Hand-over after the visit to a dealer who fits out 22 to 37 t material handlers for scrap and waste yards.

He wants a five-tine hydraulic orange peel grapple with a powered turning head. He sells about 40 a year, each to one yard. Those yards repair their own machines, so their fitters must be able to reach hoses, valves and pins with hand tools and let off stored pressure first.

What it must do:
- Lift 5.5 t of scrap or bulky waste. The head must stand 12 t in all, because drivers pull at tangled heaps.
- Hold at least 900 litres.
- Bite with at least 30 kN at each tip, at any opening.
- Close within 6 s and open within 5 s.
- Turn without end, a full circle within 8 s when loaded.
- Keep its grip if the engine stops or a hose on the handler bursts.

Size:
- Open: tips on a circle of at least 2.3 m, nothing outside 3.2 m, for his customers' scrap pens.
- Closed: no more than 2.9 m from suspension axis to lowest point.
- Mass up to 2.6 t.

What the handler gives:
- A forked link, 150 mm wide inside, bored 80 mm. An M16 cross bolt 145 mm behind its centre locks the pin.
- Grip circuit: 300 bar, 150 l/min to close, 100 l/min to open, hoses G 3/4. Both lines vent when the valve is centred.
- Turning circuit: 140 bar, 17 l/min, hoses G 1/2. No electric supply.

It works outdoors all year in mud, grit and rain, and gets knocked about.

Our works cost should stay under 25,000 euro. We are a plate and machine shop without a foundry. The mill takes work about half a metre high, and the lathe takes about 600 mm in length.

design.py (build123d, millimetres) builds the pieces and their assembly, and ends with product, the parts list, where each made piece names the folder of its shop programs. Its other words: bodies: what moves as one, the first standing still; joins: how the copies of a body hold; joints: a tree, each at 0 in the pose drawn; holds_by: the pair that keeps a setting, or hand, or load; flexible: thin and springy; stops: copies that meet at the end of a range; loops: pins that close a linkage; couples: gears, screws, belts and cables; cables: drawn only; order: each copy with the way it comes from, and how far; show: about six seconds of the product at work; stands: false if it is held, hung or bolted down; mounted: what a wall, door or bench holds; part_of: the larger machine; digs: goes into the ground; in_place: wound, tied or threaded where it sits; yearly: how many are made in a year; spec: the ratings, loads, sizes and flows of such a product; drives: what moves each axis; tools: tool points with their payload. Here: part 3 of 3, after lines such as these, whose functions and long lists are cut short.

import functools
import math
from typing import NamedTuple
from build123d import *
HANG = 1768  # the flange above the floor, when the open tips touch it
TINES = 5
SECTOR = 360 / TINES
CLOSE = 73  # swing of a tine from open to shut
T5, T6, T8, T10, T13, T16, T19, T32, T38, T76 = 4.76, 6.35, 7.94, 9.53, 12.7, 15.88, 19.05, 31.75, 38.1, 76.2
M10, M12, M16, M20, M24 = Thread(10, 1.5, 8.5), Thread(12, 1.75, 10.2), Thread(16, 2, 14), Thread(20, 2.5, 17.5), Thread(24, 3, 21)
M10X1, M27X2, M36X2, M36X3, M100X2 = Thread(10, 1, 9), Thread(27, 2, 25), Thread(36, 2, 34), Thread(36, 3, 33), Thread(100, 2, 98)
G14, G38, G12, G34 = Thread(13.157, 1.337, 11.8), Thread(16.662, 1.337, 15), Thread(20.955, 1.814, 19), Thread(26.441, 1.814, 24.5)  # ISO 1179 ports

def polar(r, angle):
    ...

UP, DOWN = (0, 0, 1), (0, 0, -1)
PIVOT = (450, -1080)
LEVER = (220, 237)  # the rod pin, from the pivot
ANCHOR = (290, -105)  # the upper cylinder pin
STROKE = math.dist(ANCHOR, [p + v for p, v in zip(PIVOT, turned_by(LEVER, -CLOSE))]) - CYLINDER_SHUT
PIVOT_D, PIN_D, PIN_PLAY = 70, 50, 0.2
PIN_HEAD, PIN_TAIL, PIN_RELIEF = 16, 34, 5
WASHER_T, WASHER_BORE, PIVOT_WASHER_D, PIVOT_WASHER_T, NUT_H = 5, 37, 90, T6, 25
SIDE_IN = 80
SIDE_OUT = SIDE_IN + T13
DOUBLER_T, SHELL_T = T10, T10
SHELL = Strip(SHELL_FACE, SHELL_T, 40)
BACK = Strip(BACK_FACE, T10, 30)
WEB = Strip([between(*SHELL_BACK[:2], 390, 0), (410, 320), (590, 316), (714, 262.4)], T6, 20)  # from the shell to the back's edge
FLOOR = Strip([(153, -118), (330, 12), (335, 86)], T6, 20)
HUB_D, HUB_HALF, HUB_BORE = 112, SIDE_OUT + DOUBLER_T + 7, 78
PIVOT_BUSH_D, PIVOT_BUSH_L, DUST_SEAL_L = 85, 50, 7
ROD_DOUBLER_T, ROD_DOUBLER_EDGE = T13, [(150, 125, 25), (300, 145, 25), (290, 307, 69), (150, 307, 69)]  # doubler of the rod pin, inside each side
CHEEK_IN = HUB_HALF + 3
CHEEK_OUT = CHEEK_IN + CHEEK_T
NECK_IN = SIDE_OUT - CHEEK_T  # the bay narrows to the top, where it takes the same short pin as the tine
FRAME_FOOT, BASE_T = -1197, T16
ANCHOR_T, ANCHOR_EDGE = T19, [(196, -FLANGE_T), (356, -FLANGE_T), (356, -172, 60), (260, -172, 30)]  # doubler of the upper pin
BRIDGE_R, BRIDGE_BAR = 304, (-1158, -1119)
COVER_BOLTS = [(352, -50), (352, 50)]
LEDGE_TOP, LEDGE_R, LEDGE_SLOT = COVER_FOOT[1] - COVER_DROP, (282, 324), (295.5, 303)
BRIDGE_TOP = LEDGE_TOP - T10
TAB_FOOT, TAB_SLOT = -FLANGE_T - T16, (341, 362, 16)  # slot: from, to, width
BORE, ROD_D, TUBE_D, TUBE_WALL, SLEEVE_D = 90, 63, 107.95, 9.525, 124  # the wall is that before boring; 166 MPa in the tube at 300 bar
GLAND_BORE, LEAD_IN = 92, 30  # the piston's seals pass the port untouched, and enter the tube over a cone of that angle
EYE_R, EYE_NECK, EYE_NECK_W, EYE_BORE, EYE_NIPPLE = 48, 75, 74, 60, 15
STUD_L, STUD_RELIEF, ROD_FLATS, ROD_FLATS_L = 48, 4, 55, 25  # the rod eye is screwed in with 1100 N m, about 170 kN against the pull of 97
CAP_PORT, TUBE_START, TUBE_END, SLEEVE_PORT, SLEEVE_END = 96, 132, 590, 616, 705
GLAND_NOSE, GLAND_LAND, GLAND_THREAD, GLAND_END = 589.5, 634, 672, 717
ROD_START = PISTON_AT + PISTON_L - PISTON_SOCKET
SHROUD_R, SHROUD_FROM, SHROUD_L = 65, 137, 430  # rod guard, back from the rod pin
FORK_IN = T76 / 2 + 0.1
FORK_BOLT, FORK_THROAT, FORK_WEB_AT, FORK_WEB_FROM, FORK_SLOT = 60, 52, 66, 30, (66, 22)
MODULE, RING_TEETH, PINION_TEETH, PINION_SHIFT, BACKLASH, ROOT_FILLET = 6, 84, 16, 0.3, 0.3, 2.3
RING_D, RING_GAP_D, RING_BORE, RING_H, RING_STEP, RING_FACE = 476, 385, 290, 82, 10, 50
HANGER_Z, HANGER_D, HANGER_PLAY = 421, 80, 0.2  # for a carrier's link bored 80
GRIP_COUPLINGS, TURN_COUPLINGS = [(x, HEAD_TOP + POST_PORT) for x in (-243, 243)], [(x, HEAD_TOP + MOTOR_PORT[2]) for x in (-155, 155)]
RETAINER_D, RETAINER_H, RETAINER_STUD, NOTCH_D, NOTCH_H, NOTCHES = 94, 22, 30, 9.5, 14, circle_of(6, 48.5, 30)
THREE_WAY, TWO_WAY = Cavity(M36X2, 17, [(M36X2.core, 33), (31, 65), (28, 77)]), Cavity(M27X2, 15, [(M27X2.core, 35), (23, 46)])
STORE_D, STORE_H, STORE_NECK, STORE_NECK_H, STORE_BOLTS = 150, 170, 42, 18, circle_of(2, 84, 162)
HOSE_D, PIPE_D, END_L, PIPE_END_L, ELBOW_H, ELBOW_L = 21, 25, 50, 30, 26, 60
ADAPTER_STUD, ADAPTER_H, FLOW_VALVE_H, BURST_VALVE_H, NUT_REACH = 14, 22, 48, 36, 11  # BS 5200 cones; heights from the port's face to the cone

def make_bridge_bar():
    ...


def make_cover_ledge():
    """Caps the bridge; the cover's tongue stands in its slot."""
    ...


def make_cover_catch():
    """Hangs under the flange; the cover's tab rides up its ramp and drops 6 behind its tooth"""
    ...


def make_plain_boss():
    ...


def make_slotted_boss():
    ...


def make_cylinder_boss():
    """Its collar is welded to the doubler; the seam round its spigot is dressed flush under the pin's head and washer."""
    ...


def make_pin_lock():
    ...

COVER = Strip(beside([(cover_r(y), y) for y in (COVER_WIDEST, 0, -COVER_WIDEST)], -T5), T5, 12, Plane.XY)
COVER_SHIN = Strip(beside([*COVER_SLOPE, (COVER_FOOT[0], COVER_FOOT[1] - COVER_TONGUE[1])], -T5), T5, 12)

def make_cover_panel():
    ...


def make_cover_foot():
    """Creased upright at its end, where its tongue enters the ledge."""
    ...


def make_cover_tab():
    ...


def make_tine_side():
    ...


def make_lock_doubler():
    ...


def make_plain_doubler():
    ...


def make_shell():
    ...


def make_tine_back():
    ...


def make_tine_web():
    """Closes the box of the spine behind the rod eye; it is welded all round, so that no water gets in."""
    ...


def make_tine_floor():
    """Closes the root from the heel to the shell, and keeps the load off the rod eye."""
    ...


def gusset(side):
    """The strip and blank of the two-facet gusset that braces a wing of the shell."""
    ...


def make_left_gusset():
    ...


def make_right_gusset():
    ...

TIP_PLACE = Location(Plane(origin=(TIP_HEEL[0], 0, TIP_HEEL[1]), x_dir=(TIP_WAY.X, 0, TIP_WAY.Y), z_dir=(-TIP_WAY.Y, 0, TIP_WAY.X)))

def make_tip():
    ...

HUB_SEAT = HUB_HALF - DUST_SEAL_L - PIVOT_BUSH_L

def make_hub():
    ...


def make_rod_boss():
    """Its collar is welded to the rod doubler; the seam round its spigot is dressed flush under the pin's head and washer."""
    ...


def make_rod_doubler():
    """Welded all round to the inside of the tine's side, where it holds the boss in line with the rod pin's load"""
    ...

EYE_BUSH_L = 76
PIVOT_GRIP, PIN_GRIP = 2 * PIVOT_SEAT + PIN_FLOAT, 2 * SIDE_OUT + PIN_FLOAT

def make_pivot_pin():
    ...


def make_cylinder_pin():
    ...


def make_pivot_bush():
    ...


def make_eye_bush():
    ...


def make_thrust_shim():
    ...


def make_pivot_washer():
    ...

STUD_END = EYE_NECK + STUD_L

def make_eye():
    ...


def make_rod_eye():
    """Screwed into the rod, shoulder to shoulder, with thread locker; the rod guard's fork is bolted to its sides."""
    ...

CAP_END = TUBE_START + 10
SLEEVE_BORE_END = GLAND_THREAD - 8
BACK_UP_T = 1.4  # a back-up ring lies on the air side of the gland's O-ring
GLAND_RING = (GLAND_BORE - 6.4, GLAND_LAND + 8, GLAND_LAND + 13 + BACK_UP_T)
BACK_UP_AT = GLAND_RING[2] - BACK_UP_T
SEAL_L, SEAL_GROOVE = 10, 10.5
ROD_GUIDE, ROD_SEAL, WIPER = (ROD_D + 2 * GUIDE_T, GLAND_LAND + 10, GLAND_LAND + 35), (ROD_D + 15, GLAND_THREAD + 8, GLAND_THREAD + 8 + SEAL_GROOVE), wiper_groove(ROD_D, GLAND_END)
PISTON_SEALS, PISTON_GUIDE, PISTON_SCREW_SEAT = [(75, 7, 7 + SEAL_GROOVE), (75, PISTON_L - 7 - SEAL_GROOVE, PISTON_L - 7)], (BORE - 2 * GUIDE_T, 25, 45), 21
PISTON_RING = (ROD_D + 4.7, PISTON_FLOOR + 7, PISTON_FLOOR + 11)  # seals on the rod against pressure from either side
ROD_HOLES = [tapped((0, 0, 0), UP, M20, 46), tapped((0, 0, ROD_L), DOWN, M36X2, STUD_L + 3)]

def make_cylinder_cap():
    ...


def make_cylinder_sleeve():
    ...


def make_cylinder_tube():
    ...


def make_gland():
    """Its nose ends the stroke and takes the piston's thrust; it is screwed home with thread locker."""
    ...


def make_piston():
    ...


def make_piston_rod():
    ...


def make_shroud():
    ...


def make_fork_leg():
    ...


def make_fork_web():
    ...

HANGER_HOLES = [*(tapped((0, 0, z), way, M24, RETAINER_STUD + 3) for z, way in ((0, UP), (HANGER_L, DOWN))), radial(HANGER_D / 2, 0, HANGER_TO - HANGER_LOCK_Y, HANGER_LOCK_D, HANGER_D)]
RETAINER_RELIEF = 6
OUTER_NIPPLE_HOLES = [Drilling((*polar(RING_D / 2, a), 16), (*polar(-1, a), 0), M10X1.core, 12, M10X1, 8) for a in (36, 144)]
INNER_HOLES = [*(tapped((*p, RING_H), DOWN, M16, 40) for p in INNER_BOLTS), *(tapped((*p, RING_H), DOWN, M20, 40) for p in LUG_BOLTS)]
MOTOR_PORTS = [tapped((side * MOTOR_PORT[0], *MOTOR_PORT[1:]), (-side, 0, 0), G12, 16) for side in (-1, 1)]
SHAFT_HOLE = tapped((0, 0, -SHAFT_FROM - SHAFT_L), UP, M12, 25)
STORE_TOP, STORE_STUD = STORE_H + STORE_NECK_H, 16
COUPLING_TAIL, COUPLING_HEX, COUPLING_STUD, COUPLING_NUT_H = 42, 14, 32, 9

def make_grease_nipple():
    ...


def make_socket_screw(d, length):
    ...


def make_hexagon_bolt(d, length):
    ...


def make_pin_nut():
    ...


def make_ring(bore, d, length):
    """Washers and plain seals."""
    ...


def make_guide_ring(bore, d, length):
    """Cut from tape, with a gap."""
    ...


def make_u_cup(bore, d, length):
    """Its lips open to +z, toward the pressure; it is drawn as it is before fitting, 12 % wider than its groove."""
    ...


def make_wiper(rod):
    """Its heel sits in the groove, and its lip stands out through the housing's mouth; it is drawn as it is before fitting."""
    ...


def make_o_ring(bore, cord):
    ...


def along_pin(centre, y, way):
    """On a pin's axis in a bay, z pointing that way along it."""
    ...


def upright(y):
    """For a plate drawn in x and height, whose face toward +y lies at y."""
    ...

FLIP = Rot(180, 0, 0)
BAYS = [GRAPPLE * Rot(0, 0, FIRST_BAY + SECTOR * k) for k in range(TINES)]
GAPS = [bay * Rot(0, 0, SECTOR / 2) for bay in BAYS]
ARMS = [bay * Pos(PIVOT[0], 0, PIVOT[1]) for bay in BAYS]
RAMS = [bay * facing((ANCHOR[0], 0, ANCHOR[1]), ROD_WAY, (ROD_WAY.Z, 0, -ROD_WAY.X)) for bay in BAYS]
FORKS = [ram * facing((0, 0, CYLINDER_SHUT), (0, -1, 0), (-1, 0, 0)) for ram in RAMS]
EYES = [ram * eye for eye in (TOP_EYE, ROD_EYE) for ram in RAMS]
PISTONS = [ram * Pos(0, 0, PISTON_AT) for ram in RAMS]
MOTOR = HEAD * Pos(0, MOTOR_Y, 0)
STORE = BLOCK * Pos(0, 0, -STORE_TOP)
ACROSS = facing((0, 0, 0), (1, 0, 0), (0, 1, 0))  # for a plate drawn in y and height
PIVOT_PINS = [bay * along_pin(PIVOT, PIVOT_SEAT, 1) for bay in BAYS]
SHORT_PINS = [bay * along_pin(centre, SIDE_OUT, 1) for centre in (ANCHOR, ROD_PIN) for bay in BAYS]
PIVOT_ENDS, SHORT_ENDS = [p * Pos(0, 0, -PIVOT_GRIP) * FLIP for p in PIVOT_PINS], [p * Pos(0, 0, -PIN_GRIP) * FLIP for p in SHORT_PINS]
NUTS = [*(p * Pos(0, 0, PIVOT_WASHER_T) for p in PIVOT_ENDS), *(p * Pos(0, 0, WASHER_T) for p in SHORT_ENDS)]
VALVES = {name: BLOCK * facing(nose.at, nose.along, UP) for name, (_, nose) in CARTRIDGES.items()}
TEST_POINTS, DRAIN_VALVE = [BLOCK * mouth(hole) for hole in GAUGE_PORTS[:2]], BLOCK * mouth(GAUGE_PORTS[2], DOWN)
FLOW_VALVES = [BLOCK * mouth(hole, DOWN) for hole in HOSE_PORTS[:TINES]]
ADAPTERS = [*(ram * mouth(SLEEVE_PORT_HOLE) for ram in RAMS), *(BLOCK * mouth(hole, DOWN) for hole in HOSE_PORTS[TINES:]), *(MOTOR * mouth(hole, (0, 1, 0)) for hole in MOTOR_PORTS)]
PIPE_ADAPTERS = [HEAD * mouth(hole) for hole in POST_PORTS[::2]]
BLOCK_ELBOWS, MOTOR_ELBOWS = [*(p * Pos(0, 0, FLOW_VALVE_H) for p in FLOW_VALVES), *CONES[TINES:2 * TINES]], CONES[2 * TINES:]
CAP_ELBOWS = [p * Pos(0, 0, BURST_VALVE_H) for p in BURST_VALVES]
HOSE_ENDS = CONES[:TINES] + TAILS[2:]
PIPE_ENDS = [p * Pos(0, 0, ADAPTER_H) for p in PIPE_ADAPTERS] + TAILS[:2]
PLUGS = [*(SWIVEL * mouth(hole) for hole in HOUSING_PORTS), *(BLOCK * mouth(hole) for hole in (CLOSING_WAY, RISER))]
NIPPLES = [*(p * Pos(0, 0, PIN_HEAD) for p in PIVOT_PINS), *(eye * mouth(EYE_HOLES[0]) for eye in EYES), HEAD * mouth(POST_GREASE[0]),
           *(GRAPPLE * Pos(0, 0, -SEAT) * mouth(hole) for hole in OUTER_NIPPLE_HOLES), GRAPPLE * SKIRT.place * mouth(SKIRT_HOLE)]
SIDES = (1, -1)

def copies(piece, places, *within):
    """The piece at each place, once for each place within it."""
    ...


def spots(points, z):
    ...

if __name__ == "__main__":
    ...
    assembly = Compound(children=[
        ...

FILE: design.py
        *copies(make_bridge_bar(), GAPS, Pos(BRIDGE_R + T13, 0, 0) * ACROSS),  # Bridge bar
        *copies(make_cover_ledge(), GAPS, Pos(0, 0, BRIDGE_TOP)),  # Cover ledge
        *copies(make_cover_catch(), GAPS, upright(T10 / 2)),  # Cover catch
        *copies(make_slotted_boss(), BAYS, along_pin(PIVOT, CHEEK_OUT, 1)),  # Slotted boss
        *copies(make_plain_boss(), BAYS, along_pin(PIVOT, -CHEEK_OUT, -1)),  # Plain boss
        *copies(make_cylinder_boss(), BAYS, *(along_pin(ANCHOR, s * (NECK_IN - ANCHOR_T), -s) for s in SIDES)),  # Cylinder boss
        *copies(make_pin_lock(), SHORT_PINS[:TINES]),  # Pin lock
        *copies(make_cover_panel(), GAPS, COVER.place),  # Cover panel
        *copies(make_cover_foot(), GAPS, COVER_SHIN.place),  # Cover foot
        *copies(make_cover_tab(), GAPS, Pos(0, 0, TAB_FOOT)),  # Cover tab
        *copies(make_hexagon_bolt(16, 50), GAPS, *spots(COVER_BOLTS, 0)),  # Cover bolt
        *copies(make_tine_side(), ARMS, upright(SIDE_OUT), upright(-SIDE_IN)),  # Tine side
        *copies(make_lock_doubler(), ARMS, upright(SIDE_OUT + DOUBLER_T)),  # Lock doubler
        *copies(make_plain_doubler(), ARMS, upright(-SIDE_OUT)),  # Plain doubler
        *copies(make_shell(), ARMS, SHELL.place),  # Shell
        *copies(make_tine_back(), ARMS, BACK.place),  # Tine back
        *copies(make_tine_web(), ARMS, WEB.place),  # Tine web
        *copies(make_tine_floor(), ARMS, FLOOR.place),  # Tine floor
        *copies(make_left_gusset(), ARMS, gusset(1)[0].place),  # Left gusset
        *copies(make_right_gusset(), ARMS, gusset(-1)[0].place),  # Right gusset
        *copies(make_tip(), ARMS, TIP_PLACE),  # Tip
        *copies(make_hub(), ARMS, upright(0)),  # Hub
        *copies(make_rod_boss(), ARMS, *(along_pin(LEVER, s * SIDE_IN, -s) for s in SIDES)),  # Rod boss
        *copies(make_rod_doubler(), ARMS, upright(SIDE_IN), upright(ROD_DOUBLER_T - SIDE_IN)),  # Rod doubler
        *copies(make_pivot_bush(), ARMS, *(along_pin((0, 0), s * HUB_SEAT, s) for s in SIDES)),  # Pivot bush
        *copies(make_u_cup(PIVOT_D, PIVOT_BUSH_D, DUST_SEAL_L - 1), ARMS, *(along_pin((0, 0), s * (HUB_HALF - DUST_SEAL_L), s) for s in SIDES)),  # Dust seal
        *copies(make_thrust_shim(), ARMS, *(along_pin((0, 0), s * CHEEK_IN, -s) for s in SIDES)),  # Thrust shim
        *copies(make_pivot_pin(), PIVOT_PINS),  # Pivot pin
        *copies(make_cylinder_pin(), SHORT_PINS),  # Cylinder pin
        *copies(make_pivot_washer(), PIVOT_ENDS),  # Pivot washer
        *copies(make_ring(WASHER_BORE, 66, WASHER_T), SHORT_ENDS),  # Pin washer
        *copies(make_pin_nut(), NUTS),  # Pin nut
        *copies(make_grease_nipple(), NIPPLES),  # Grease nipple
        *copies(make_eye(), EYES[:TINES]),  # Eye
        *copies(make_rod_eye(), EYES[TINES:]),  # Rod eye
        *copies(make_eye_bush(), EYES, Pos(0, 0, (T76 - EYE_BUSH_L) / 2)),  # Eye bush
        *copies(make_cylinder_cap(), RAMS),  # Cylinder cap
        *copies(make_cylinder_tube(), RAMS),  # Cylinder tube
        *copies(make_cylinder_sleeve(), RAMS),  # Cylinder sleeve
        *copies(make_gland(), RAMS),  # Gland
        *copies(make_o_ring(85, 4), RAMS, Pos(0, 0, (GLAND_RING[1] + BACK_UP_AT) / 2)),  # Gland ring
        *copies(make_guide_ring(GLAND_RING[0], GLAND_BORE, BACK_UP_T), RAMS, Pos(0, 0, BACK_UP_AT)),  # Back-up ring
        *copies(make_guide_ring(ROD_D + 0.06, ROD_GUIDE[0], 24.6), RAMS, Pos(0, 0, ROD_GUIDE[1] + 0.2)),  # Rod guide ring
        *copies(make_u_cup(ROD_D, ROD_SEAL[0], SEAL_L), RAMS, Pos(0, 0, ROD_SEAL[2] - 0.25) * FLIP),  # Rod seal
        *copies(make_wiper(ROD_D), RAMS, Pos(0, 0, WIPER[1])),  # Wiper
        *copies(make_piston(), PISTONS),  # Piston
        *copies(make_u_cup(PISTON_SEALS[0][0], BORE, SEAL_L), PISTONS, Pos(0, 0, PISTON_SEALS[0][2] - 0.25) * FLIP, Pos(0, 0, PISTON_SEALS[1][1] + 0.25)),  # Piston seal
        *copies(make_guide_ring(PISTON_GUIDE[0], BORE - 0.06, 19.6), PISTONS, Pos(0, 0, PISTON_GUIDE[1] + 0.2)),  # Piston guide ring
        *copies(make_o_ring(62, 3), PISTONS, Pos(0, 0, sum(PISTON_RING[1:]) / 2)),  # Piston ring
        *copies(make_socket_screw(20, 55), PISTONS, Pos(0, 0, PISTON_SCREW_SEAT) * FLIP),  # Piston screw
        *copies(make_piston_rod(), RAMS, Pos(0, 0, ROD_START)),  # Piston rod
        *copies(make_shroud(), FORKS, Pos(0, SHROUD_FROM, -SHROUD_R - T5)),  # Shroud
        *copies(make_fork_leg(), FORKS, Pos(0, 0, FORK_IN), Pos(0, 0, -FORK_IN - T6)),  # Fork leg
        *copies(make_fork_web(), FORKS, Pos(FORK_WEB_AT, 0, 0) * ACROSS),  # Fork web
        *copies(make_hexagon_bolt(10, 25), FORKS, Pos(0, FORK_BOLT, FORK_IN + T6), Pos(0, FORK_BOLT, -FORK_IN - T6) * FLIP),  # Fork bolt
    ])


# The product

EACH = range(1, TINES + 1)
PRESSURE, RELIEF, BACK_PRESSURE = 300, 320, 20  # bar; the weight of an open tine makes 9 bar on the rod side
PUSH = round(PRESSURE / 10 * math.pi * BORE ** 2 / 4)  # newtons; 41 to 62 kN m at the tine
DRAG = round(BACK_PRESSURE / 10 * math.pi * (BORE ** 2 - ROD_D ** 2) / 4)
GREY, RED, ZINC = "#78858e paint", "#e8343c paint", "zinc steel"
S355, HARDOX, ALLOY, CASE = "structural steel S355", "wear steel 450 HB", "alloy steel 42CrMo4", "case-hardening steel 16MnCr5"
SEAL_RUBBER, O_RING_RUBBER = "polyurethane rubber, 93 shore A", "rubber NBR, 90 shore A"


def made(material, finish, *names, **more):
    return {name: {"folder": name.lower().replace(" ", "_"), "material": material, "finish": finish, **more} for name in names}


def bought(name, material, finish, grams, *threads):
    return {"bought": name, "material": material, "finish": finish, "grams": grams, **({"threads": list(threads)} if threads else {})}


def screw_thread(thread, z0, z1, male=True):
    return {"male": male, "d": thread.d, "pitch": thread.pitch, "from": [0, 0, z0], "to": [0, 0, z1]}


def adapter_threads(thread, height):
    return screw_thread(thread, -ADAPTER_STUD, 0), screw_thread(thread, height - ADAPTER_STUD, height)


def cartridge_thread(cavity):
    return screw_thread(cavity.thread, 0, cavity.thread_depth - 2)


def hole_thread(hole):
    return {"male": False, "d": hole.thread.d, "pitch": hole.thread.pitch, "from": list(hole.at), "to": list(Vector(hole.at) + Vector(hole.along) * hole.thread_depth)}


def run(name, last, first=1):
    return [f"{name}-{k}" for k in range(first, last + 1)]


def pair(name, k):
    """The two copies in bay k, the lower number first; of cheek and tine pieces that is the one at +y."""
    return run(name, 2 * k, 2 * k - 1)


def of(k, *names):
    return [f"{name}-{k}" for name in names]


def point(place, at=(0, 0, 0)):
    return list((place * Pos(*at)).position)


def heading(place, way=UP):
    return list(Vector(point(place, way)) - place.position)


def put(what, way=None, travel=100, place=Location()):
    step = {"put": [what] if isinstance(what, str) else what}
    return {**step, "from": heading(place, way), "travel": travel} if way else step


def screw_in(names, places, travel=40):
    return [put(name, UP, travel, place) for name, place in zip(names, places)]


def through_window(name, place, along):
    """Screwed on inside the frame, which it enters by the front window, below the accumulator."""
    x, y, z = point(place, (0, 0, along))
    down = z - (HANG - 680)
    return {"put": [name], "path": [heading(place, (0, 0, along)), *[[0, 0, -down]] * (down > 0), [-x, -200 - y, 0], [0, -700, 0]]}


def group(name, *steps):
    return {"group": name, "steps": list(steps)}


OUT, LEFT, RIGHT = (1, 0, 0), (0, 1, 0), (0, -1, 0)


def bay_steps(k):
    """A bay fits on the mill, and both pairs of its bosses are bored in line before it goes into the frame."""
    bay, doublers, bosses = BAYS[k - 1], pair("Anchor doubler", k), pair("Cylinder boss", k)
    return [group(f"left cheek {k}", put(f"Left cheek-{k}"), put(of(k, "Slotted boss", "Pin lock"), LEFT, 40, bay), put(doublers[0], RIGHT, 40, bay), put(bosses[0], RIGHT, 50, bay)),
            group(f"right cheek {k}", put(f"Right cheek-{k}"), put(f"Plain boss-{k}", RIGHT, 40, bay), put(doublers[1], LEFT, 40, bay), put(bosses[1], LEFT, 50, bay)),
            group(f"bay {k}", put(f"@left cheek {k}"), put(of(k, "Stop plate", "Cylinder guard"), RIGHT, 60, bay), put(f"Stop rib-{k}", RIGHT, 240, bay), put(f"@right cheek {k}", RIGHT, 120, bay))]


def pad_steps(k):
    return [put(what, OUT, 260, BAYS[k - 1]) for what in (f"Stop shim-{k}", f"Stop pad-{k}", pair("Pad bolt", k))]


def tine_steps(k):
    """The spine lies flat on the mill, and its hub and bosses are bored before shell and tip go on."""
    bay, sides, bosses, doublers, bushes, seals = BAYS[k - 1], *(pair(name, k) for name in ("Tine side", "Rod boss", "Rod doubler", "Pivot bush", "Dust seal"))
    return [group(f"left side {k}", put(sides[0]), put(bosses[0], RIGHT, 40, bay), put(doublers[0], RIGHT, 50, bay), put(f"Lock doubler-{k}", LEFT, 40, bay)),
            group(f"right side {k}", put(sides[1]), put(bosses[1], LEFT, 40, bay), put(doublers[1], LEFT, 50, bay), put(f"Plain doubler-{k}", RIGHT, 40, bay)),
            group(f"spine {k}", put(f"@left side {k}"), put(of(k, "Hub", "Tine web", "Tine floor"), RIGHT, 240, bay), put(f"@right side {k}", RIGHT, 80, bay), put(f"Tine back-{k}", (1, 0, 0.5), 150, bay)),
            group(f"tine weldment {k}", put(f"@spine {k}"), put(f"Shell-{k}", LEFT, 480, bay), put(f"Tip-{k}", OUT, 240, bay * TIP_PLACE),
                  put(f"Left gusset-{k}", (1, 1, 0), 80, bay), put(f"Right gusset-{k}", (1, -1, 0), 80, bay)),
            group(f"tine {k}", put(f"@tine weldment {k}"), *(put(names[n], way, 80, bay) for names in (bushes, seals) for n, way in enumerate((LEFT, RIGHT))))]


def cylinder_steps(k):
    """Tube and sleeve are welded, stress relieved and honed through before the cap closes them."""
    ram, low, bolts, legs = RAMS[k - 1], k + TINES, pair("Fork bolt", k), pair("Fork leg", k)
    back, forward, outward = (lambda what, travel=100, way=way: put(what, way, travel, ram) for way in (DOWN, UP, (-1, 0, 0)))
    return [group(f"barrel {k}", put(f"Cylinder tube-{k}"), forward(f"Cylinder sleeve-{k}"), back(f"Cylinder cap-{k}"), back(f"Eye-{k}"), put(f"Eye bush-{k}", LEFT, 90, ram)),
            group(f"gland {k}", put(f"Gland-{k}"), back(f"Back-up ring-{k}", 60), back(f"Gland ring-{k}", 60), back(f"Rod guide ring-{k}", 90), forward(f"Rod seal-{k}", 50), forward(f"Wiper-{k}", 20)),
            group(f"piston {k}", put(f"Piston-{k}"), back(f"Piston guide ring-{k}", 60), back(pair("Piston seal", k)[0], 30), forward(pair("Piston seal", k)[1], 30), forward(f"Piston ring-{k}", 40)),
            group(f"rod {k}", put(f"Piston rod-{k}"), forward(f"Rod eye-{k}"), put(f"Eye bush-{low}", LEFT, 90, ram), back(f"@gland {k}", 560), back(f"@piston {k}", 50), back(f"Piston screw-{k}")),
            group(f"rod guard {k}", put(f"Shroud-{k}"), outward(legs), outward(f"Fork web-{k}")),
            group(f"cylinder {k}", put(f"@barrel {k}"), forward(f"@rod {k}", 600), put(of(k, "Burst valve", "Port adapter"), OUT, 40, ram),
                  outward([f"Grease nipple-{k + TINES}", f"Grease nipple-{low + TINES}"], 20), outward(f"@rod guard {k}", 160), put(bolts[0], RIGHT, 40, ram), put(bolts[1], LEFT, 40, ram))]


def pin_steps(name, washer, nut, grip, bay):
    return [put(name, LEFT, grip + PIN_TAIL + 15, bay), put(washer, RIGHT, 40, bay), put(nut, RIGHT, 40, bay)]


def short_pin_steps(number, bay):
    return pin_steps(*of(number, "Cylinder pin", "Pin washer"), f"Pin nut-{number + TINES}", PIN_GRIP, bay)

def hanging_steps(k):
    return [put(f"@cylinder {k}", UP, 900, RAMS[k - 1]), *short_pin_steps(k, BAYS[k - 1]),
            through_window(f"Hose elbow-{k + 2 * TINES + 2}", CAP_ELBOWS[k - 1], 14), through_window(f"Hose end-{k}", HOSE_ENDS[k - 1], 14)]


def pinning_steps(k):
    bay = BAYS[k - 1]
    return [put(f"@tine {k}", OUT, 500, bay), put(pair("Thrust shim", k), DOWN, 200, bay), *pin_steps(*of(k, "Pivot pin", "Pivot washer", "Pin nut"), PIVOT_GRIP, bay),
            put(f"Grease nipple-{k}", LEFT, 20, bay), *short_pin_steps(k + TINES, bay)]


def cover_steps(k):
    gap = GAPS[k - 1]
    hinge = {"at": point(gap, (sum(LEDGE_SLOT) / 2, 0, LEDGE_TOP - T10 / 2)), "axis": heading(gap, LEFT), "angle": 9}
    outward, upward = polar(55, 90 - hinge["angle"])
    return [group(f"cover {k}", put(f"Cover panel-{k}"), put(f"Cover foot-{k}", DOWN, 80), put(f"Cover tab-{k}", (-1, 0, 0), 60, gap)),
            {"put": [f"@cover {k}"], "turn": hinge, "path": [heading(gap, (outward, 0, upward)), heading(gap, (300, 0, 0))]}, put(pair("Cover bolt", k), UP, 55)]


def welds(k):
    """MAG fillet welds of one bay, its cover, tine, rod guard and cylinder; those at the ends of the tube are butt welds through its wall."""
    cheeks, sides, doublers, legs = of(k, "Left cheek", "Right cheek"), pair("Tine side", k), of(k, "Lock doubler", "Plain doubler"), pair("Fork leg", k)
    seams = [(cheek, other) for cheek in cheeks for other in ("Frame flange-1", "Frame base-1", *of(k, "Stop plate", "Stop rib", "Cylinder guard"))]
    seams += [*zip(cheeks, of(k, "Slotted boss", "Plain boss")), *zip(cheeks, pair("Cylinder boss", k)), of(k, "Left cheek", "Pin lock"), (f"Stop plate-{k}", "Frame base-1"), of(k, "Stop plate", "Stop rib")]
    seams += [seam for row in zip(cheeks, pair("Anchor doubler", k), pair("Cylinder boss", k)) for seam in (row[:2], row[1:], (row[1], "Frame flange-1"))]
    seams += [(plate, other) for plate in of(k, "Bridge", "Cover ledge") for other in (cheeks[0], f"Right cheek-{k % TINES + 1}")]
    seams += [of(k, "Bridge", "Bridge bar"), of(k, "Bridge", "Cover ledge"), (f"Cover catch-{k}", "Frame flange-1")]
    seams += [of(k, "Cover panel", "Cover foot"), of(k, "Cover panel", "Cover tab")]
    seams += [(side, other) for side in sides for other in of(k, "Hub", "Shell", "Tine back", "Tine web", "Tine floor", "Tip")]
    seams += [*zip(sides, doublers), *zip(sides, pair("Rod boss", k)), *zip(sides, of(k, "Left gusset", "Right gusset"))]
    seams += [*zip(sides, pair("Rod doubler", k)), *zip(pair("Rod doubler", k), pair("Rod boss", k))]
    seams += [(f"Shell-{k}", other) for other in of(k, "Left gusset", "Right gusset", "Tip", "Tine web")] + [of(k, "Tine back", "Tip"), of(k, "Tine back", "Tine web")]
    seams += [of(k, "Eye", "Cylinder cap"), of(k, "Cylinder cap", "Cylinder tube"), of(k, "Cylinder tube", "Cylinder sleeve")]
    seams += [(leg, other) for leg in legs for other in of(k, "Shroud", "Fork web")]
    return [[a, b, "weld"] for a, b in seams]


def line_end(body, place, reach, way, outward=1):
    """Where a hose leaves (1) or enters (-1) its fitting."""
    return [body, point(place, reach), [outward * v for v in heading(place, way)]]


def elbow_end(body, place, outward=1):
    return line_end(body, place, (ELBOW_L, 0, ELBOW_H), OUT, outward)


def straight_end(body, place, outward=1, length=END_L):
    return line_end(body, place, (0, 0, length), UP, outward)


def hose(*through, d=HOSE_D, finish="black rubber"):
    return {"d": d, "finish": finish, "through": list(through)}


def bay_hoses(k):
    bay, barrel = BAYS[k - 1], f"barrel {k}"
    return [hose(elbow_end("frame", BLOCK_ELBOWS[k - 1 + TINES]), line_end("frame", bay, (220, 40, -450), (1, -0.5, 0.3)), elbow_end(barrel, CAP_ELBOWS[k - 1], -1)),
            hose(elbow_end("frame", BLOCK_ELBOWS[k - 1]), line_end("frame", bay, (160, 0, -600), DOWN), line_end("frame", bay, (310, 0, -750), OUT), straight_end(barrel, HOSE_ENDS[k - 1], -1))]


RING_NAME = "ball slewing ring, four-point contact bearing 290 x 516 x 92, sealed, 84 outer teeth module 6"
MOTOR_NAME = "hydraulic orbital motor 315 cm3, 140 bar, 620 N m, keyed shaft 40, with cross-port relief valve"
HEAD_COPIES = [*of(1, "Lug post", "Lug flange", "Head plate", "Hood front", "Left cowl", "Right cowl", "Guard top", "Guard skirt", "Rear ear", "Slewing ring inner race", "Slew motor case", "Swivel spool"),
               *run("Lug bush", 2), *run("Lug bolt", 10), *run("Head screw", 10), *run("Hanger boss", 2), *run("Guard bolt", 8), *run("Motor screw", 4), *run("Spool screw", 6),
               *run("Port ring", 2), *run("Port adapter", 12, 11), *run("Hose elbow", 12, 11), *run("Hose end", 7, 6), *run("Pipe end", 4), "Access plug-1", "Grease nipple-16", "Grease nipple-19",
               *(copy for name in ("Pipe adapter", "Grip coupling", "Turn coupling", "Grip coupling nut", "Turn coupling nut") for copy in run(name, 2))]
FRAME_COPIES = [*of(1, "Frame flange", "Frame base", "Slewing ring outer race", "Ring bed", "Swivel housing", "Swivel wiper", "Swivel carrier", "Distributor", *VALVES, "Drain valve", "Accumulator", "Accumulator clamp"), *run("Test point", 2),
                *run("Ring screw", 20), *run("Carrier screw", 6), *run("Carrier bush", 4), *run("Carrier bolt", 4), *run("Distributor screw", 4), *run("Screw plug", 4), *run("Port ring", 4, 3),
                *run("Swivel seal", 3), *run("Swivel guide ring", 2), *run("Accumulator bolt", 2), *run("Port adapter", 10, 6), *run("Hose elbow", 10), *run("Grease nipple", TINES), *run("Grease nipple", 18, 17),
                *(name for k in EACH for name in of(k, "Left cheek", "Right cheek", "Cylinder guard", "Stop plate", "Stop rib", "Stop shim", "Stop pad", "Bridge", "Bridge bar", "Slotted boss", "Plain boss", "Pin lock",
                                                    "Cover ledge", "Cover catch", "Cover panel", "Cover foot", "Cover tab", "Pivot pin", "Pivot washer", "Cylinder pin", "Pin washer", "Flow valve")),
                *(copy for name in ("Anchor doubler", "Cylinder boss", "Pad bolt", "Cover bolt", "Thrust shim", "Pin nut") for copy in run(name, 2 * TINES))]


def bay_bodies(k):
    return {f"tine {k}": [*of(k, "Shell", "Tine back", "Tine web", "Tine floor", "Lock doubler", "Plain doubler", "Left gusset", "Right gusset", "Tip", "Hub"), f"Pin nut-{k + 2 * TINES}",
                          *of(k + TINES, "Cylinder pin", "Pin washer"), *(copy for name in ("Tine side", "Rod boss", "Rod doubler", "Pivot bush", "Dust seal") for copy in pair(name, k))],
            f"barrel {k}": [*of(k, "Cylinder tube", "Cylinder cap", "Cylinder sleeve", "Eye", "Eye bush", "Gland", "Gland ring", "Back-up ring", "Rod guide ring", "Rod seal", "Wiper", "Burst valve", "Port adapter", "Hose end"),
                            f"Hose elbow-{k + 2 * TINES + 2}", f"Grease nipple-{k + TINES}"],
            f"rod {k}": [*of(k, "Piston rod", "Rod eye", "Piston", "Piston guide ring", "Piston screw", "Piston ring", "Shroud", "Fork web"), f"Eye bush-{k + TINES}", f"Grease nipple-{k + 2 * TINES}",
                         *(copy for name in ("Piston seal", "Fork leg", "Fork bolt") for copy in pair(name, k))]}


def bay_joints(k):
    axis, ram = heading(BAYS[k - 1], LEFT), RAMS[k - 1]
    return [{"name": f"tine {k}", "type": "hinge", "on": "frame", "moves": f"tine {k}", "at": point(ARMS[k - 1]), "axis": axis, "range": [0, CLOSE],
             "holds_by": [pair("Piston seal", k)[1], f"Cylinder tube-{k}"]},
            {"name": f"cylinder swing {k}", "type": "hinge", "on": "frame", "moves": f"barrel {k}", "at": point(ram), "axis": axis},
            {"name": f"cylinder stroke {k}", "type": "slide", "on": f"barrel {k}", "moves": f"rod {k}", "at": point(ram, (0, 0, GLAND_THREAD)), "axis": heading(ram), "range": [0, STROKE]}]


def oil(inlet, outlet):
    return {"of": "hydraulic oil", "bar": PRESSURE, "in": inlet, "out": outlet, "bore": 10}


def tines_at(angle):
    return {f"tine {k}": angle for k in EACH}


product = {
    "name": "Five-tine hydraulic orange peel grapple",
    "yearly": 40,
    "part_of": "material handler",
    "stands": False,
    "mounted": ["Suspension pin-1"],
    "digs": [copy for k in EACH for copy in of(k, "Tip", "Shell", "Tine back", "Tine web", "Left gusset", "Right gusset") + pair("Tine side", k)],
    "pieces": {
        **made(S355, GREY, "Frame flange", "Frame base", "Left cheek", "Right cheek", "Cylinder guard", "Bridge", "Bridge bar", "Slotted boss", "Plain boss", "Cylinder boss", "Pin lock",
               "Tine web", "Tine floor", "Hub", "Rod boss", "Eye", "Cylinder cap", "Shroud", "Fork leg", "Fork web",
               "Head plate", "Lug post", "Lug flange", "Hood front", "Left cowl", "Right cowl", "Hanger boss", "Guard top", "Guard skirt", "Rear ear", "Swivel carrier", "Accumulator clamp",
               "Cylinder tube", "Anchor doubler", "Cover ledge", "Cover catch"),
        **made(S355, GREY, "Rod eye", threads=[{**screw_thread(M36X2, 0, 0), "from": [0, EYE_NECK + STUD_RELIEF, T76 / 2], "to": [0, STUD_END, T76 / 2]}]),
        **made(S355, GREY, "Cylinder sleeve", threads=[screw_thread(M100X2, SLEEVE_BORE_END + 5, SLEEVE_END, False)]),
        **made("ductile iron", "phosphated steel", "Gland", threads=[screw_thread(M100X2, GLAND_THREAD, SLEEVE_END - 4)]),
        **made(S355, RED, "Cover panel", "Cover foot", "Cover tab"),
        # Wear plate is preheated to 150 C and kept under 225 C
        **made(HARDOX, GREY, "Tine side", "Lock doubler", "Plain doubler", "Shell", "Tine back", "Left gusset", "Right gusset", "Tip", "Stop plate", "Stop pad"),
        **made(ALLOY, ZINC, "Pivot pin", threads=[screw_thread(M36X3, -PIVOT_GRIP - PIN_TAIL, -PIVOT_GRIP - PIN_RELIEF)]),
        **made(ALLOY, ZINC, "Cylinder pin", threads=[screw_thread(M36X3, -PIN_GRIP - PIN_TAIL, -PIN_GRIP - PIN_RELIEF)]),
        **made(ALLOY, "chrome", "Piston rod", threads=[hole_thread(hole) for hole in ROD_HOLES]),
        **made(ALLOY, "chrome", "Suspension pin", threads=[hole_thread(hole) for hole in HANGER_HOLES[:2]]),
        **made(ALLOY, "chrome", "Swivel spool"),
        **made(CASE, "steel", "Pivot bush", "Eye bush", "Lug bush", "Pinion"),
        **made("steel C45", "steel", "Piston"),
        **made("steel C45", ZINC, "Retainer", threads=[screw_thread(M24, -RETAINER_STUD, -RETAINER_RELIEF)]),
        **made("steel C45", ZINC, "Swivel housing", "Distributor"),
        **made(S355, ZINC, "Pinion washer", "Pivot washer", "Carrier bush", "Stop shim"),
        **made("phosphor bronze", "bronze", "Thrust shim"),
        **made(S355, GREY, "Stop rib", "Rod doubler"),
        "Slewing ring inner race": bought(RING_NAME, "42CrMo4", GREY, 30000, *map(hole_thread, INNER_HOLES)),
        "Slewing ring outer race": bought(RING_NAME, "42CrMo4", "dark grey paint", 44000, *map(hole_thread, OUTER_NIPPLE_HOLES)),
        "Slew motor case": bought(MOTOR_NAME, "cast iron", "black paint", 22000, *map(hole_thread, MOTOR_PORTS)),
        "Slew motor shaft": bought(MOTOR_NAME, "steel", "steel", 2000, hole_thread(SHAFT_HOLE)),
        "Ring bed": bought("steel-filled epoxy grout for slewing rings, 110 MPa", "epoxy resin", "dark grey plastic", 300),
        "Accumulator": bought("hydraulic diaphragm accumulator 1.4 l, 350 bar, nitrogen 120 bar, stud G3/4", "steel", "black paint", 7500, screw_thread(G34, STORE_TOP, STORE_TOP + STORE_STUD)),
        "Holding valve": bought("pilot-operated check valve cartridge M36x2 with decompression, pilot ratio 3 to 1, 350 bar, 240 l/min", "steel", ZINC, 550, cartridge_thread(THREE_WAY)),
        "Back-pressure valve": bought(f"back-pressure valve cartridge M27x2, opens at {BACK_PRESSURE} bar, free reverse flow, 350 bar, 120 l/min", "steel", ZINC, 300, cartridge_thread(TWO_WAY)),
        "Relief valve": bought(f"direct-acting safety relief valve cartridge M27x2, sealed at {RELIEF} bar, 120 l/min at 345 bar", "steel", ZINC, 390, cartridge_thread(TWO_WAY)),
        "Bleed valve": bought("needle valve cartridge M27x2 with lock nut, leak-free when shut, 400 bar", "steel", ZINC, 270, cartridge_thread(TWO_WAY)),
        "Test point": bought("pressure test point M16x2 with cap, stud G1/4, 630 bar", "steel", ZINC, 75, screw_thread(G14, -12, 0)),
        "Drain valve": bought("needle bleed valve with vent tube 6, stud G1/4, 400 bar", "steel", ZINC, 75, screw_thread(G14, -12, 0)),
        "Flow valve": bought("pressure-compensated flow valve 30 l/min, free return, in an adapter G1/2, 350 bar", "steel", ZINC, 170, *adapter_threads(G12, FLOW_VALVE_H)),
        "Burst valve": bought("hose burst valve, shuts at 80 l/min, with bleed orifice, in an adapter G1/2, 350 bar", "steel", ZINC, 130, *adapter_threads(G12, BURST_VALVE_H)),
        "Port adapter": bought("straight adapter G1/2 with sealing ring, 60 degree cone, 350 bar", "steel", ZINC, 80, *adapter_threads(G12, ADAPTER_H)),
        "Pipe adapter": bought("straight adapter G3/4 with sealing ring, 60 degree cone, 350 bar", "steel", ZINC, 115, *adapter_threads(G34, ADAPTER_H)),
        "Hose elbow": bought("elbow hose end DN12 with swivel nut G1/2, 350 bar", "steel", ZINC, 190, screw_thread(G12, -NUT_REACH, 0, False)),
        "Hose end": bought("straight hose end DN12 with swivel nut G1/2, 350 bar", "steel", ZINC, 140, screw_thread(G12, -NUT_REACH, 0, False)),
        "Pipe end": bought("pipe nipple 25 with swivel nut G3/4, 350 bar", "steel", ZINC, 120, screw_thread(G34, -NUT_REACH, 0, False)),
        "Grip coupling": bought("bulkhead coupling G3/4, 400 bar", "steel", ZINC, 280, screw_thread(G34, -COUPLING_TAIL, 0)),
        "Turn coupling": bought("bulkhead coupling G1/2, 400 bar", "steel", ZINC, 190, screw_thread(G12, -COUPLING_TAIL, 0)),
        "Grip coupling nut": bought("bulkhead lock nut G3/4", "steel", ZINC, 42, screw_thread(G34, 0, COUPLING_NUT_H, False)),
        "Turn coupling nut": bought("bulkhead lock nut G1/2", "steel", ZINC, 32, screw_thread(G12, 0, COUPLING_NUT_H, False)),
        "Screw plug": bought("screw plug G3/8 with sealing ring, hexagon socket 8, 400 bar", "steel", ZINC, 28, screw_thread(G38, -12, 0)),
        "Grease nipple": bought("grease nipple M10x1, DIN 71412 A, straight", "steel", ZINC, 6, screw_thread(M10X1, -5.5, 0)),
        "Pin nut": bought("hexagon lock nut M36x3, low, with nylon insert", "steel", ZINC, 270, screw_thread(M36X3, 0, NUT_H, False)),
        "Pin washer": bought("plain washer 37 x 66 x 5, 300 HV", "steel", ZINC, 92),
        "Rod seal": bought("hydraulic rod seal 63 x 78 x 10, polyurethane u-cup, 400 bar", SEAL_RUBBER, "blue", 16),
        "Piston seal": bought("hydraulic piston seal 75 x 90 x 10, polyurethane u-cup, 400 bar", SEAL_RUBBER, "blue", 19),
        "Wiper": bought("wiper seal 63 x 71 x 5/8, polyurethane", SEAL_RUBBER, "blue", 4),
        "Swivel wiper": bought("wiper seal 90 x 98 x 5/8, polyurethane", SEAL_RUBBER, "blue", 6),
        "Access plug": bought("blanking grommet for a hole of 26", "rubber EPDM", "black", 6),
        "Dust seal": bought("pin dust seal 70 x 85 x 6, polyurethane", SEAL_RUBBER, "black", 11),
        "Swivel seal": bought("rotary seal 90 x 101 x 5, polyurethane, 400 bar", SEAL_RUBBER, "blue", 9),
        "Rod guide ring": {**bought("split guide ring 63 x 66.1 x 25, bronze-filled PTFE", "PTFE", "brown plastic", 20), "flexible": True},
        "Piston guide ring": {**bought("split guide ring 86.9 x 90 x 20, bronze-filled PTFE", "PTFE", "brown plastic", 25), "flexible": True},
        "Swivel guide ring": {**bought("split guide ring 90 x 93.1 x 15, bronze-filled PTFE", "PTFE", "brown plastic", 19), "flexible": True},
        "Back-up ring": {**bought("split back-up ring 85.6 x 92 x 1.4, scarf-cut, PTFE", "PTFE", "white plastic", 2.7), "flexible": True},
        "Gland ring": {"bought": "ORING 85x4", "material": O_RING_RUBBER},
        "Piston ring": {"bought": "ORING 62x3", "material": O_RING_RUBBER},
        "Port ring": {"bought": "ORING 24x3", "material": O_RING_RUBBER},
        # Screws are of class 10.9 and set with thread locker; the locker is not listed under joins
        **{name: {"bought": size, "finish": ZINC} for name, size in {
            "Pad bolt": "ISO4017 M12x30", "Lug bolt": "ISO4017 M20x100", "Head screw": "ISO4762 M16x50", "Guard bolt": "ISO4017 M12x30", "Ring screw": "ISO4762 M16x90",
            "Motor screw": "ISO4762 M12x45", "Pinion bolt": "ISO4017 M12x30", "Spool screw": "ISO4762 M10x35", "Carrier screw": "ISO4762 M10x25", "Carrier bolt": "ISO4017 M12x35",
            "Distributor screw": "ISO4762 M12x200", "Accumulator bolt": "ISO4017 M12x220", "Cover bolt": "ISO4017 M16x50", "Piston screw": "ISO4762 M20x55", "Fork bolt": "ISO4017 M10x25"}.items()},
    },
    "bodies": {
        "hanger": ["Suspension pin-1", *run("Retainer", 2)],
        "head": HEAD_COPIES,
        "pinion": of(1, "Slew motor shaft", "Pinion", "Pinion washer", "Pinion bolt"),
        "frame": FRAME_COPIES,
        **{name: members for k in EACH for name, members in bay_bodies(k).items()},
    },
    "joins": [
        *(seam for k in EACH for seam in welds(k)),
        *([a, b, "weld"] for a, b in (of(1, "Lug post", "Lug flange"), of(1, "Hood front", "Left cowl"), of(1, "Hood front", "Right cowl"), of(1, "Left cowl", "Right cowl"),
                                      of(1, "Hood front", "Hanger boss"), of(1, "Guard top", "Guard skirt"), of(1, "Guard top", "Rear ear"), ("Rear ear-1", "Hanger boss-2"))),
        *([f"Eye bush-{k + first}", f"{eye}-{k}", "press"] for eye, first in (("Eye", 0), ("Rod eye", TINES)) for k in EACH),
        ["Ring bed-1", "Frame flange-1", "glue"],
        *([copy, f"Hub-{k}", "press"] for k in EACH for copy in pair("Pivot bush", k) + pair("Dust seal", k)),
        *([copy, "Lug post-1", "press"] for copy in run("Lug bush", 2)),
    ],
    "joints": [
        # It hangs plumb by its weight and does not turn all round: the carrier's link ends the swing near 80 degrees each way
        {"name": "swing", "type": "hinge", "on": "hanger", "moves": "head", "at": [0, 0, HANG + HANGER_Z], "axis": [0, 1, 0], "holds_by": "load"},
        {"name": "slew", "type": "hinge", "on": "head", "moves": "frame", "at": [0, 0, HANG + RING_H / 2], "axis": [0, 0, 1]},
        {"name": "pinion", "type": "hinge", "on": "head", "moves": "pinion", "at": point(MOTOR), "axis": [0, 0, 1]},
        *(joint for k in EACH for joint in bay_joints(k)),
    ],
    "loops": [{"between": [f"rod {k}", f"tine {k}"], "at": point(FORKS[k - 1]), "axis": heading(BAYS[k - 1], LEFT)} for k in EACH],
    "stops": [{"joint": f"tine {k}", "at": end, "between": [pair("Tine side", k)[0], f"{stop}-{k}"]} for k in EACH for end, stop in ((0, "Stop plate"), (CLOSE, "Stop pad"))],
    "couples": [{"follows": "pinion", "drive": "slew", "ratio": -RING_TEETH / PINION_TEETH, "between": ["Pinion-1", "Slewing ring outer race-1"]}],
    "drives": [
        {"joint": "slew", "by": of(1, "Slew motor case", "Slew motor shaft"), "rated": 3100, "peak": 3250, "speed": 60},  # 620 N m through 5.25 to 1, at 17 l/min
        # The brake is the holding valve, which locks the grip; the back-pressure valve keeps the tines open
        *({"joint": f"cylinder stroke {k}", "by": of(k, "Cylinder tube", "Piston"), "rated": PUSH - DRAG, "peak": PUSH, "speed": 78, "brake": True} for k in EACH),  # 30 l/min each; the pull is 97 kN
    ],
    "tools": [{"on": "Frame base-1", "at": [0, 0, HANG + FRAME_FOOT - 400], "payload_kg": 5500}],
    # Supply: four lines from the carrier end at the couplings in the rear ear. There is nothing electric. The carrier's valve is the stop: centred, it vents both grip lines to the tank.
    # Close (-x), 300 bar, 150 l/min, 4.8 s: pipe, lug, swivel, holding valve, five hoses, burst valves, barrels. The rod sides return over the back-pressure valve.
    # Locked: the accumulator, screwed into the distributor with no hose, follows the load with 0.84 l, 26 mm on all five pistons. A tine that is prised back
    # gives way at 320 bar, over the relief valve into the opening line; accumulator, hoses and valves bear 350. Before service the bleed valve empties
    # the locked oil into the closing line, and a gauge on the lower test point shows that it has.
    # The drain valve lets the rod sides' oil, up to 20 bar, into a can, and a gauge on the upper test point shows that it has.
    # Open (+x), 300 bar, 100 l/min, 3.6 s: pipe, lug, swivel, back-pressure valve, five flow valves, five hoses, rod ends. It unlocks the holding valve, which lets 196 l/min back
    # and empties the accumulator. A tine that opens alone gets 30 l/min and returns 59, so that its burst valve (80) stays open.
    # Turn left and right, 140 bar, 17 l/min: two hoses to the relief valve on the motor. Hoses are compact DN12, 350 bar, and may bend to a radius of 70.
    "cables": [
        *(line for k in EACH for line in bay_hoses(k)),
        *(hose(straight_end("head", a, 1, PIPE_END_L), straight_end("head", b, -1, PIPE_END_L), d=PIPE_D, finish=ZINC) for a, b in zip(PIPE_ENDS, PIPE_ENDS[2:])),
        *(hose(elbow_end("head", elbow), ["head", [x, 20, HANG + z], [0, 1, 0]], straight_end("head", end, -1)) for elbow, end, (x, z) in zip(MOTOR_ELBOWS, HOSE_ENDS[TINES:], TURN_COUPLINGS)),
    ],
    "order": [
        *(step for k in EACH for step in bay_steps(k)),
        group("frame", put("Frame base-1"), *(put(f"@bay {k}", OUT, 250, BAYS[k - 1]) for k in EACH),
              *(put(f"{name}-{k}", OUT, 300, GAPS[k - 1]) for name in ("Bridge", "Bridge bar", "Cover ledge") for k in EACH), put("Frame flange-1", UP),
              *(put(f"Cover catch-{k}", OUT, 300, GAPS[k - 1]) for k in EACH)),
        put("@frame"),
        *(step for k in EACH for step in pad_steps(k)),
        group("swivel", put("Swivel housing-1"), put("Swivel seal-2", DOWN, 90), put("Swivel guide ring-1", DOWN, 50), put("Swivel seal-1", DOWN, 30),
              put("Swivel guide ring-2", UP, 55), put("Swivel seal-3", UP, 35), put("Swivel wiper-1", UP, 15), put("Swivel carrier-1", UP), put(run("Carrier screw", 6), UP, 30),
              group("distributor", put("Distributor-1"), put(run("Port ring", 4, 3), UP, 10)), put("@distributor", DOWN),
              put(run("Distributor screw", 4), DOWN, 220), *screw_in(run("Screw plug", 4), PLUGS)),
        put("@swivel", UP, 380),
        put(run("Carrier bush", 4), UP, 20),
        put(run("Carrier bolt", 4), UP, 40),
        *(through_window(f"{name}-1", place * FLIP, 82) for name, place in VALVES.items()),
        *(through_window(name, place, 40) for name, place in zip([*run("Test point", 2), "Drain valve-1"], [*TEST_POINTS, DRAIN_VALVE])),
        *(through_window(name, place, 20) for name, place in zip(run("Flow valve", TINES) + run("Port adapter", 10, 6), FLOW_VALVES + ADAPTERS[TINES:])),
        {"put": ["Accumulator-1"], "path": [[0, 0, -130], [0, -900, 0]]},
        {"put": ["Accumulator clamp-1"], "path": [[0, 0, -40], [0, -900, 0]]},
        *(through_window(name, STORE * Pos(*at, -T16) * FLIP, 260) for name, at in zip(run("Accumulator bolt", 2), STORE_BOLTS)),
        *(through_window(name, place, 14) for name, place in zip(run("Hose elbow", 10), BLOCK_ELBOWS)),
        {"put": ["Ring bed-1"], "in_place": "poured"},
        put(of(1, "Slewing ring outer race", "Slewing ring inner race"), UP),
        put(run("Ring screw", 20), UP, 110),
        *screw_in(run("Grease nipple", 18, 17), NIPPLES[16:18], 20),
        put("Head plate-1", UP),
        put(run("Head screw", 10), UP, 70),
        group("spool", put("Swivel spool-1"), put(run("Port ring", 2), UP, 10)),
        group("lug", put("Lug flange-1"), put("Lug post-1", UP), put("Lug bush-1", LEFT), put("Lug bush-2", RIGHT), put("Grease nipple-16", UP, 20),
              put("@spool", DOWN, 40), put(run("Spool screw", 6), DOWN, 45)),
        put("@lug", UP, 270),
        put(run("Lug bolt", 10), UP, 110),
        *screw_in(run("Pipe adapter", 2), PIPE_ADAPTERS),
        group("motor", put(of(1, "Slew motor case", "Slew motor shaft")), put("Pinion-1", DOWN), put("Pinion washer-1", DOWN, 20), put("Pinion bolt-1", DOWN, 40)),
        put("@motor", UP, 130),
        put(run("Motor screw", 4), UP, 280),
        *screw_in(run("Port adapter", 12, 11) + run("Hose elbow", 12, 11), ADAPTERS[2 * TINES:] + MOTOR_ELBOWS, 20),
        *(step for k in EACH for step in cylinder_steps(k) + hanging_steps(k)),
        *(step for k in EACH for step in tine_steps(k) + pinning_steps(k)),
        *(step for k in EACH for step in cover_steps(k)),
        group("gear guard", put("Guard top-1"), put("Guard skirt-1", DOWN), put("Rear ear-1", UP), put("Hanger boss-2", LEFT, 40),
              put(run("Grip coupling", 2) + run("Turn coupling", 2), LEFT, 60), put(run("Grip coupling nut", 2) + run("Turn coupling nut", 2), RIGHT, 50),
              put("Access plug-1", UP, 20), put("Grease nipple-19", LEFT, 20)),
        put("@gear guard", LEFT, 500),
        put(run("Guard bolt", 4), UP, 40),
        *screw_in(run("Pipe end", 4) + run("Hose end", 7, 6), PIPE_ENDS + HOSE_ENDS[TINES:], 20),
        group("hood", put("Hood front-1"), put("Left cowl-1", LEFT, 300), put("Right cowl-1", LEFT, 300), put("Hanger boss-1", RIGHT, 40)),
        put("@hood", RIGHT, 350),
        put(run("Guard bolt", 8, 5), UP, 40),
        put("Suspension pin-1", LEFT, 700),
        put("Retainer-1", RIGHT, 40),
        put("Retainer-2", LEFT, 40),
    ],
    "show": [{"move": tines_at(CLOSE), "seconds": 2}, {"move": {"slew": 2 * SECTOR, "swing": 8}, "seconds": 2}, {"move": {"swing": 0}, "seconds": 0.7}, {"move": tines_at(0), "seconds": 1.6}],
    "spec": {
        "grams": 2075000,
        "flows": [
            oil(point(PIPE_ENDS[0], (0, 0, PIPE_END_L - 5)), point(BLOCK_ELBOWS[TINES], (ELBOW_L - 5, 0, ELBOW_H))),
            oil(point(PIPE_ENDS[1], (0, 0, PIPE_END_L - 5)), point(BLOCK_ELBOWS[0], (ELBOW_L - 5, 0, ELBOW_H))),
            oil(point(CAP_ELBOWS[0], (ELBOW_L - 5, 0, ELBOW_H)), point(RAMS[0], (0, 0, CAP_END + 2))),
            oil(point(HOSE_ENDS[0], (0, 0, END_L - 5)), point(RAMS[0], (BORE / 2 - 7, 0, GLAND_NOSE - 20))),
        ],
        "loads": [
            *({"in": copy, "bar": RELIEF} for copy in of(1, "Cylinder tube", "Swivel housing", "Distributor")),
            {"on": "Tip-1", "newtons": 85000, "way": heading(BAYS[0], OUT)},  # the open tine's 58 kN m
            {"on": "Frame flange-1", "newtons": 97000, "way": list(DOWN)},  # with the grapple's own weight, the head's 12 t
        ],
        "mates": [["Grip coupling-1", "G3/4"], ["Turn coupling-1", "G1/2"]],
    },
}
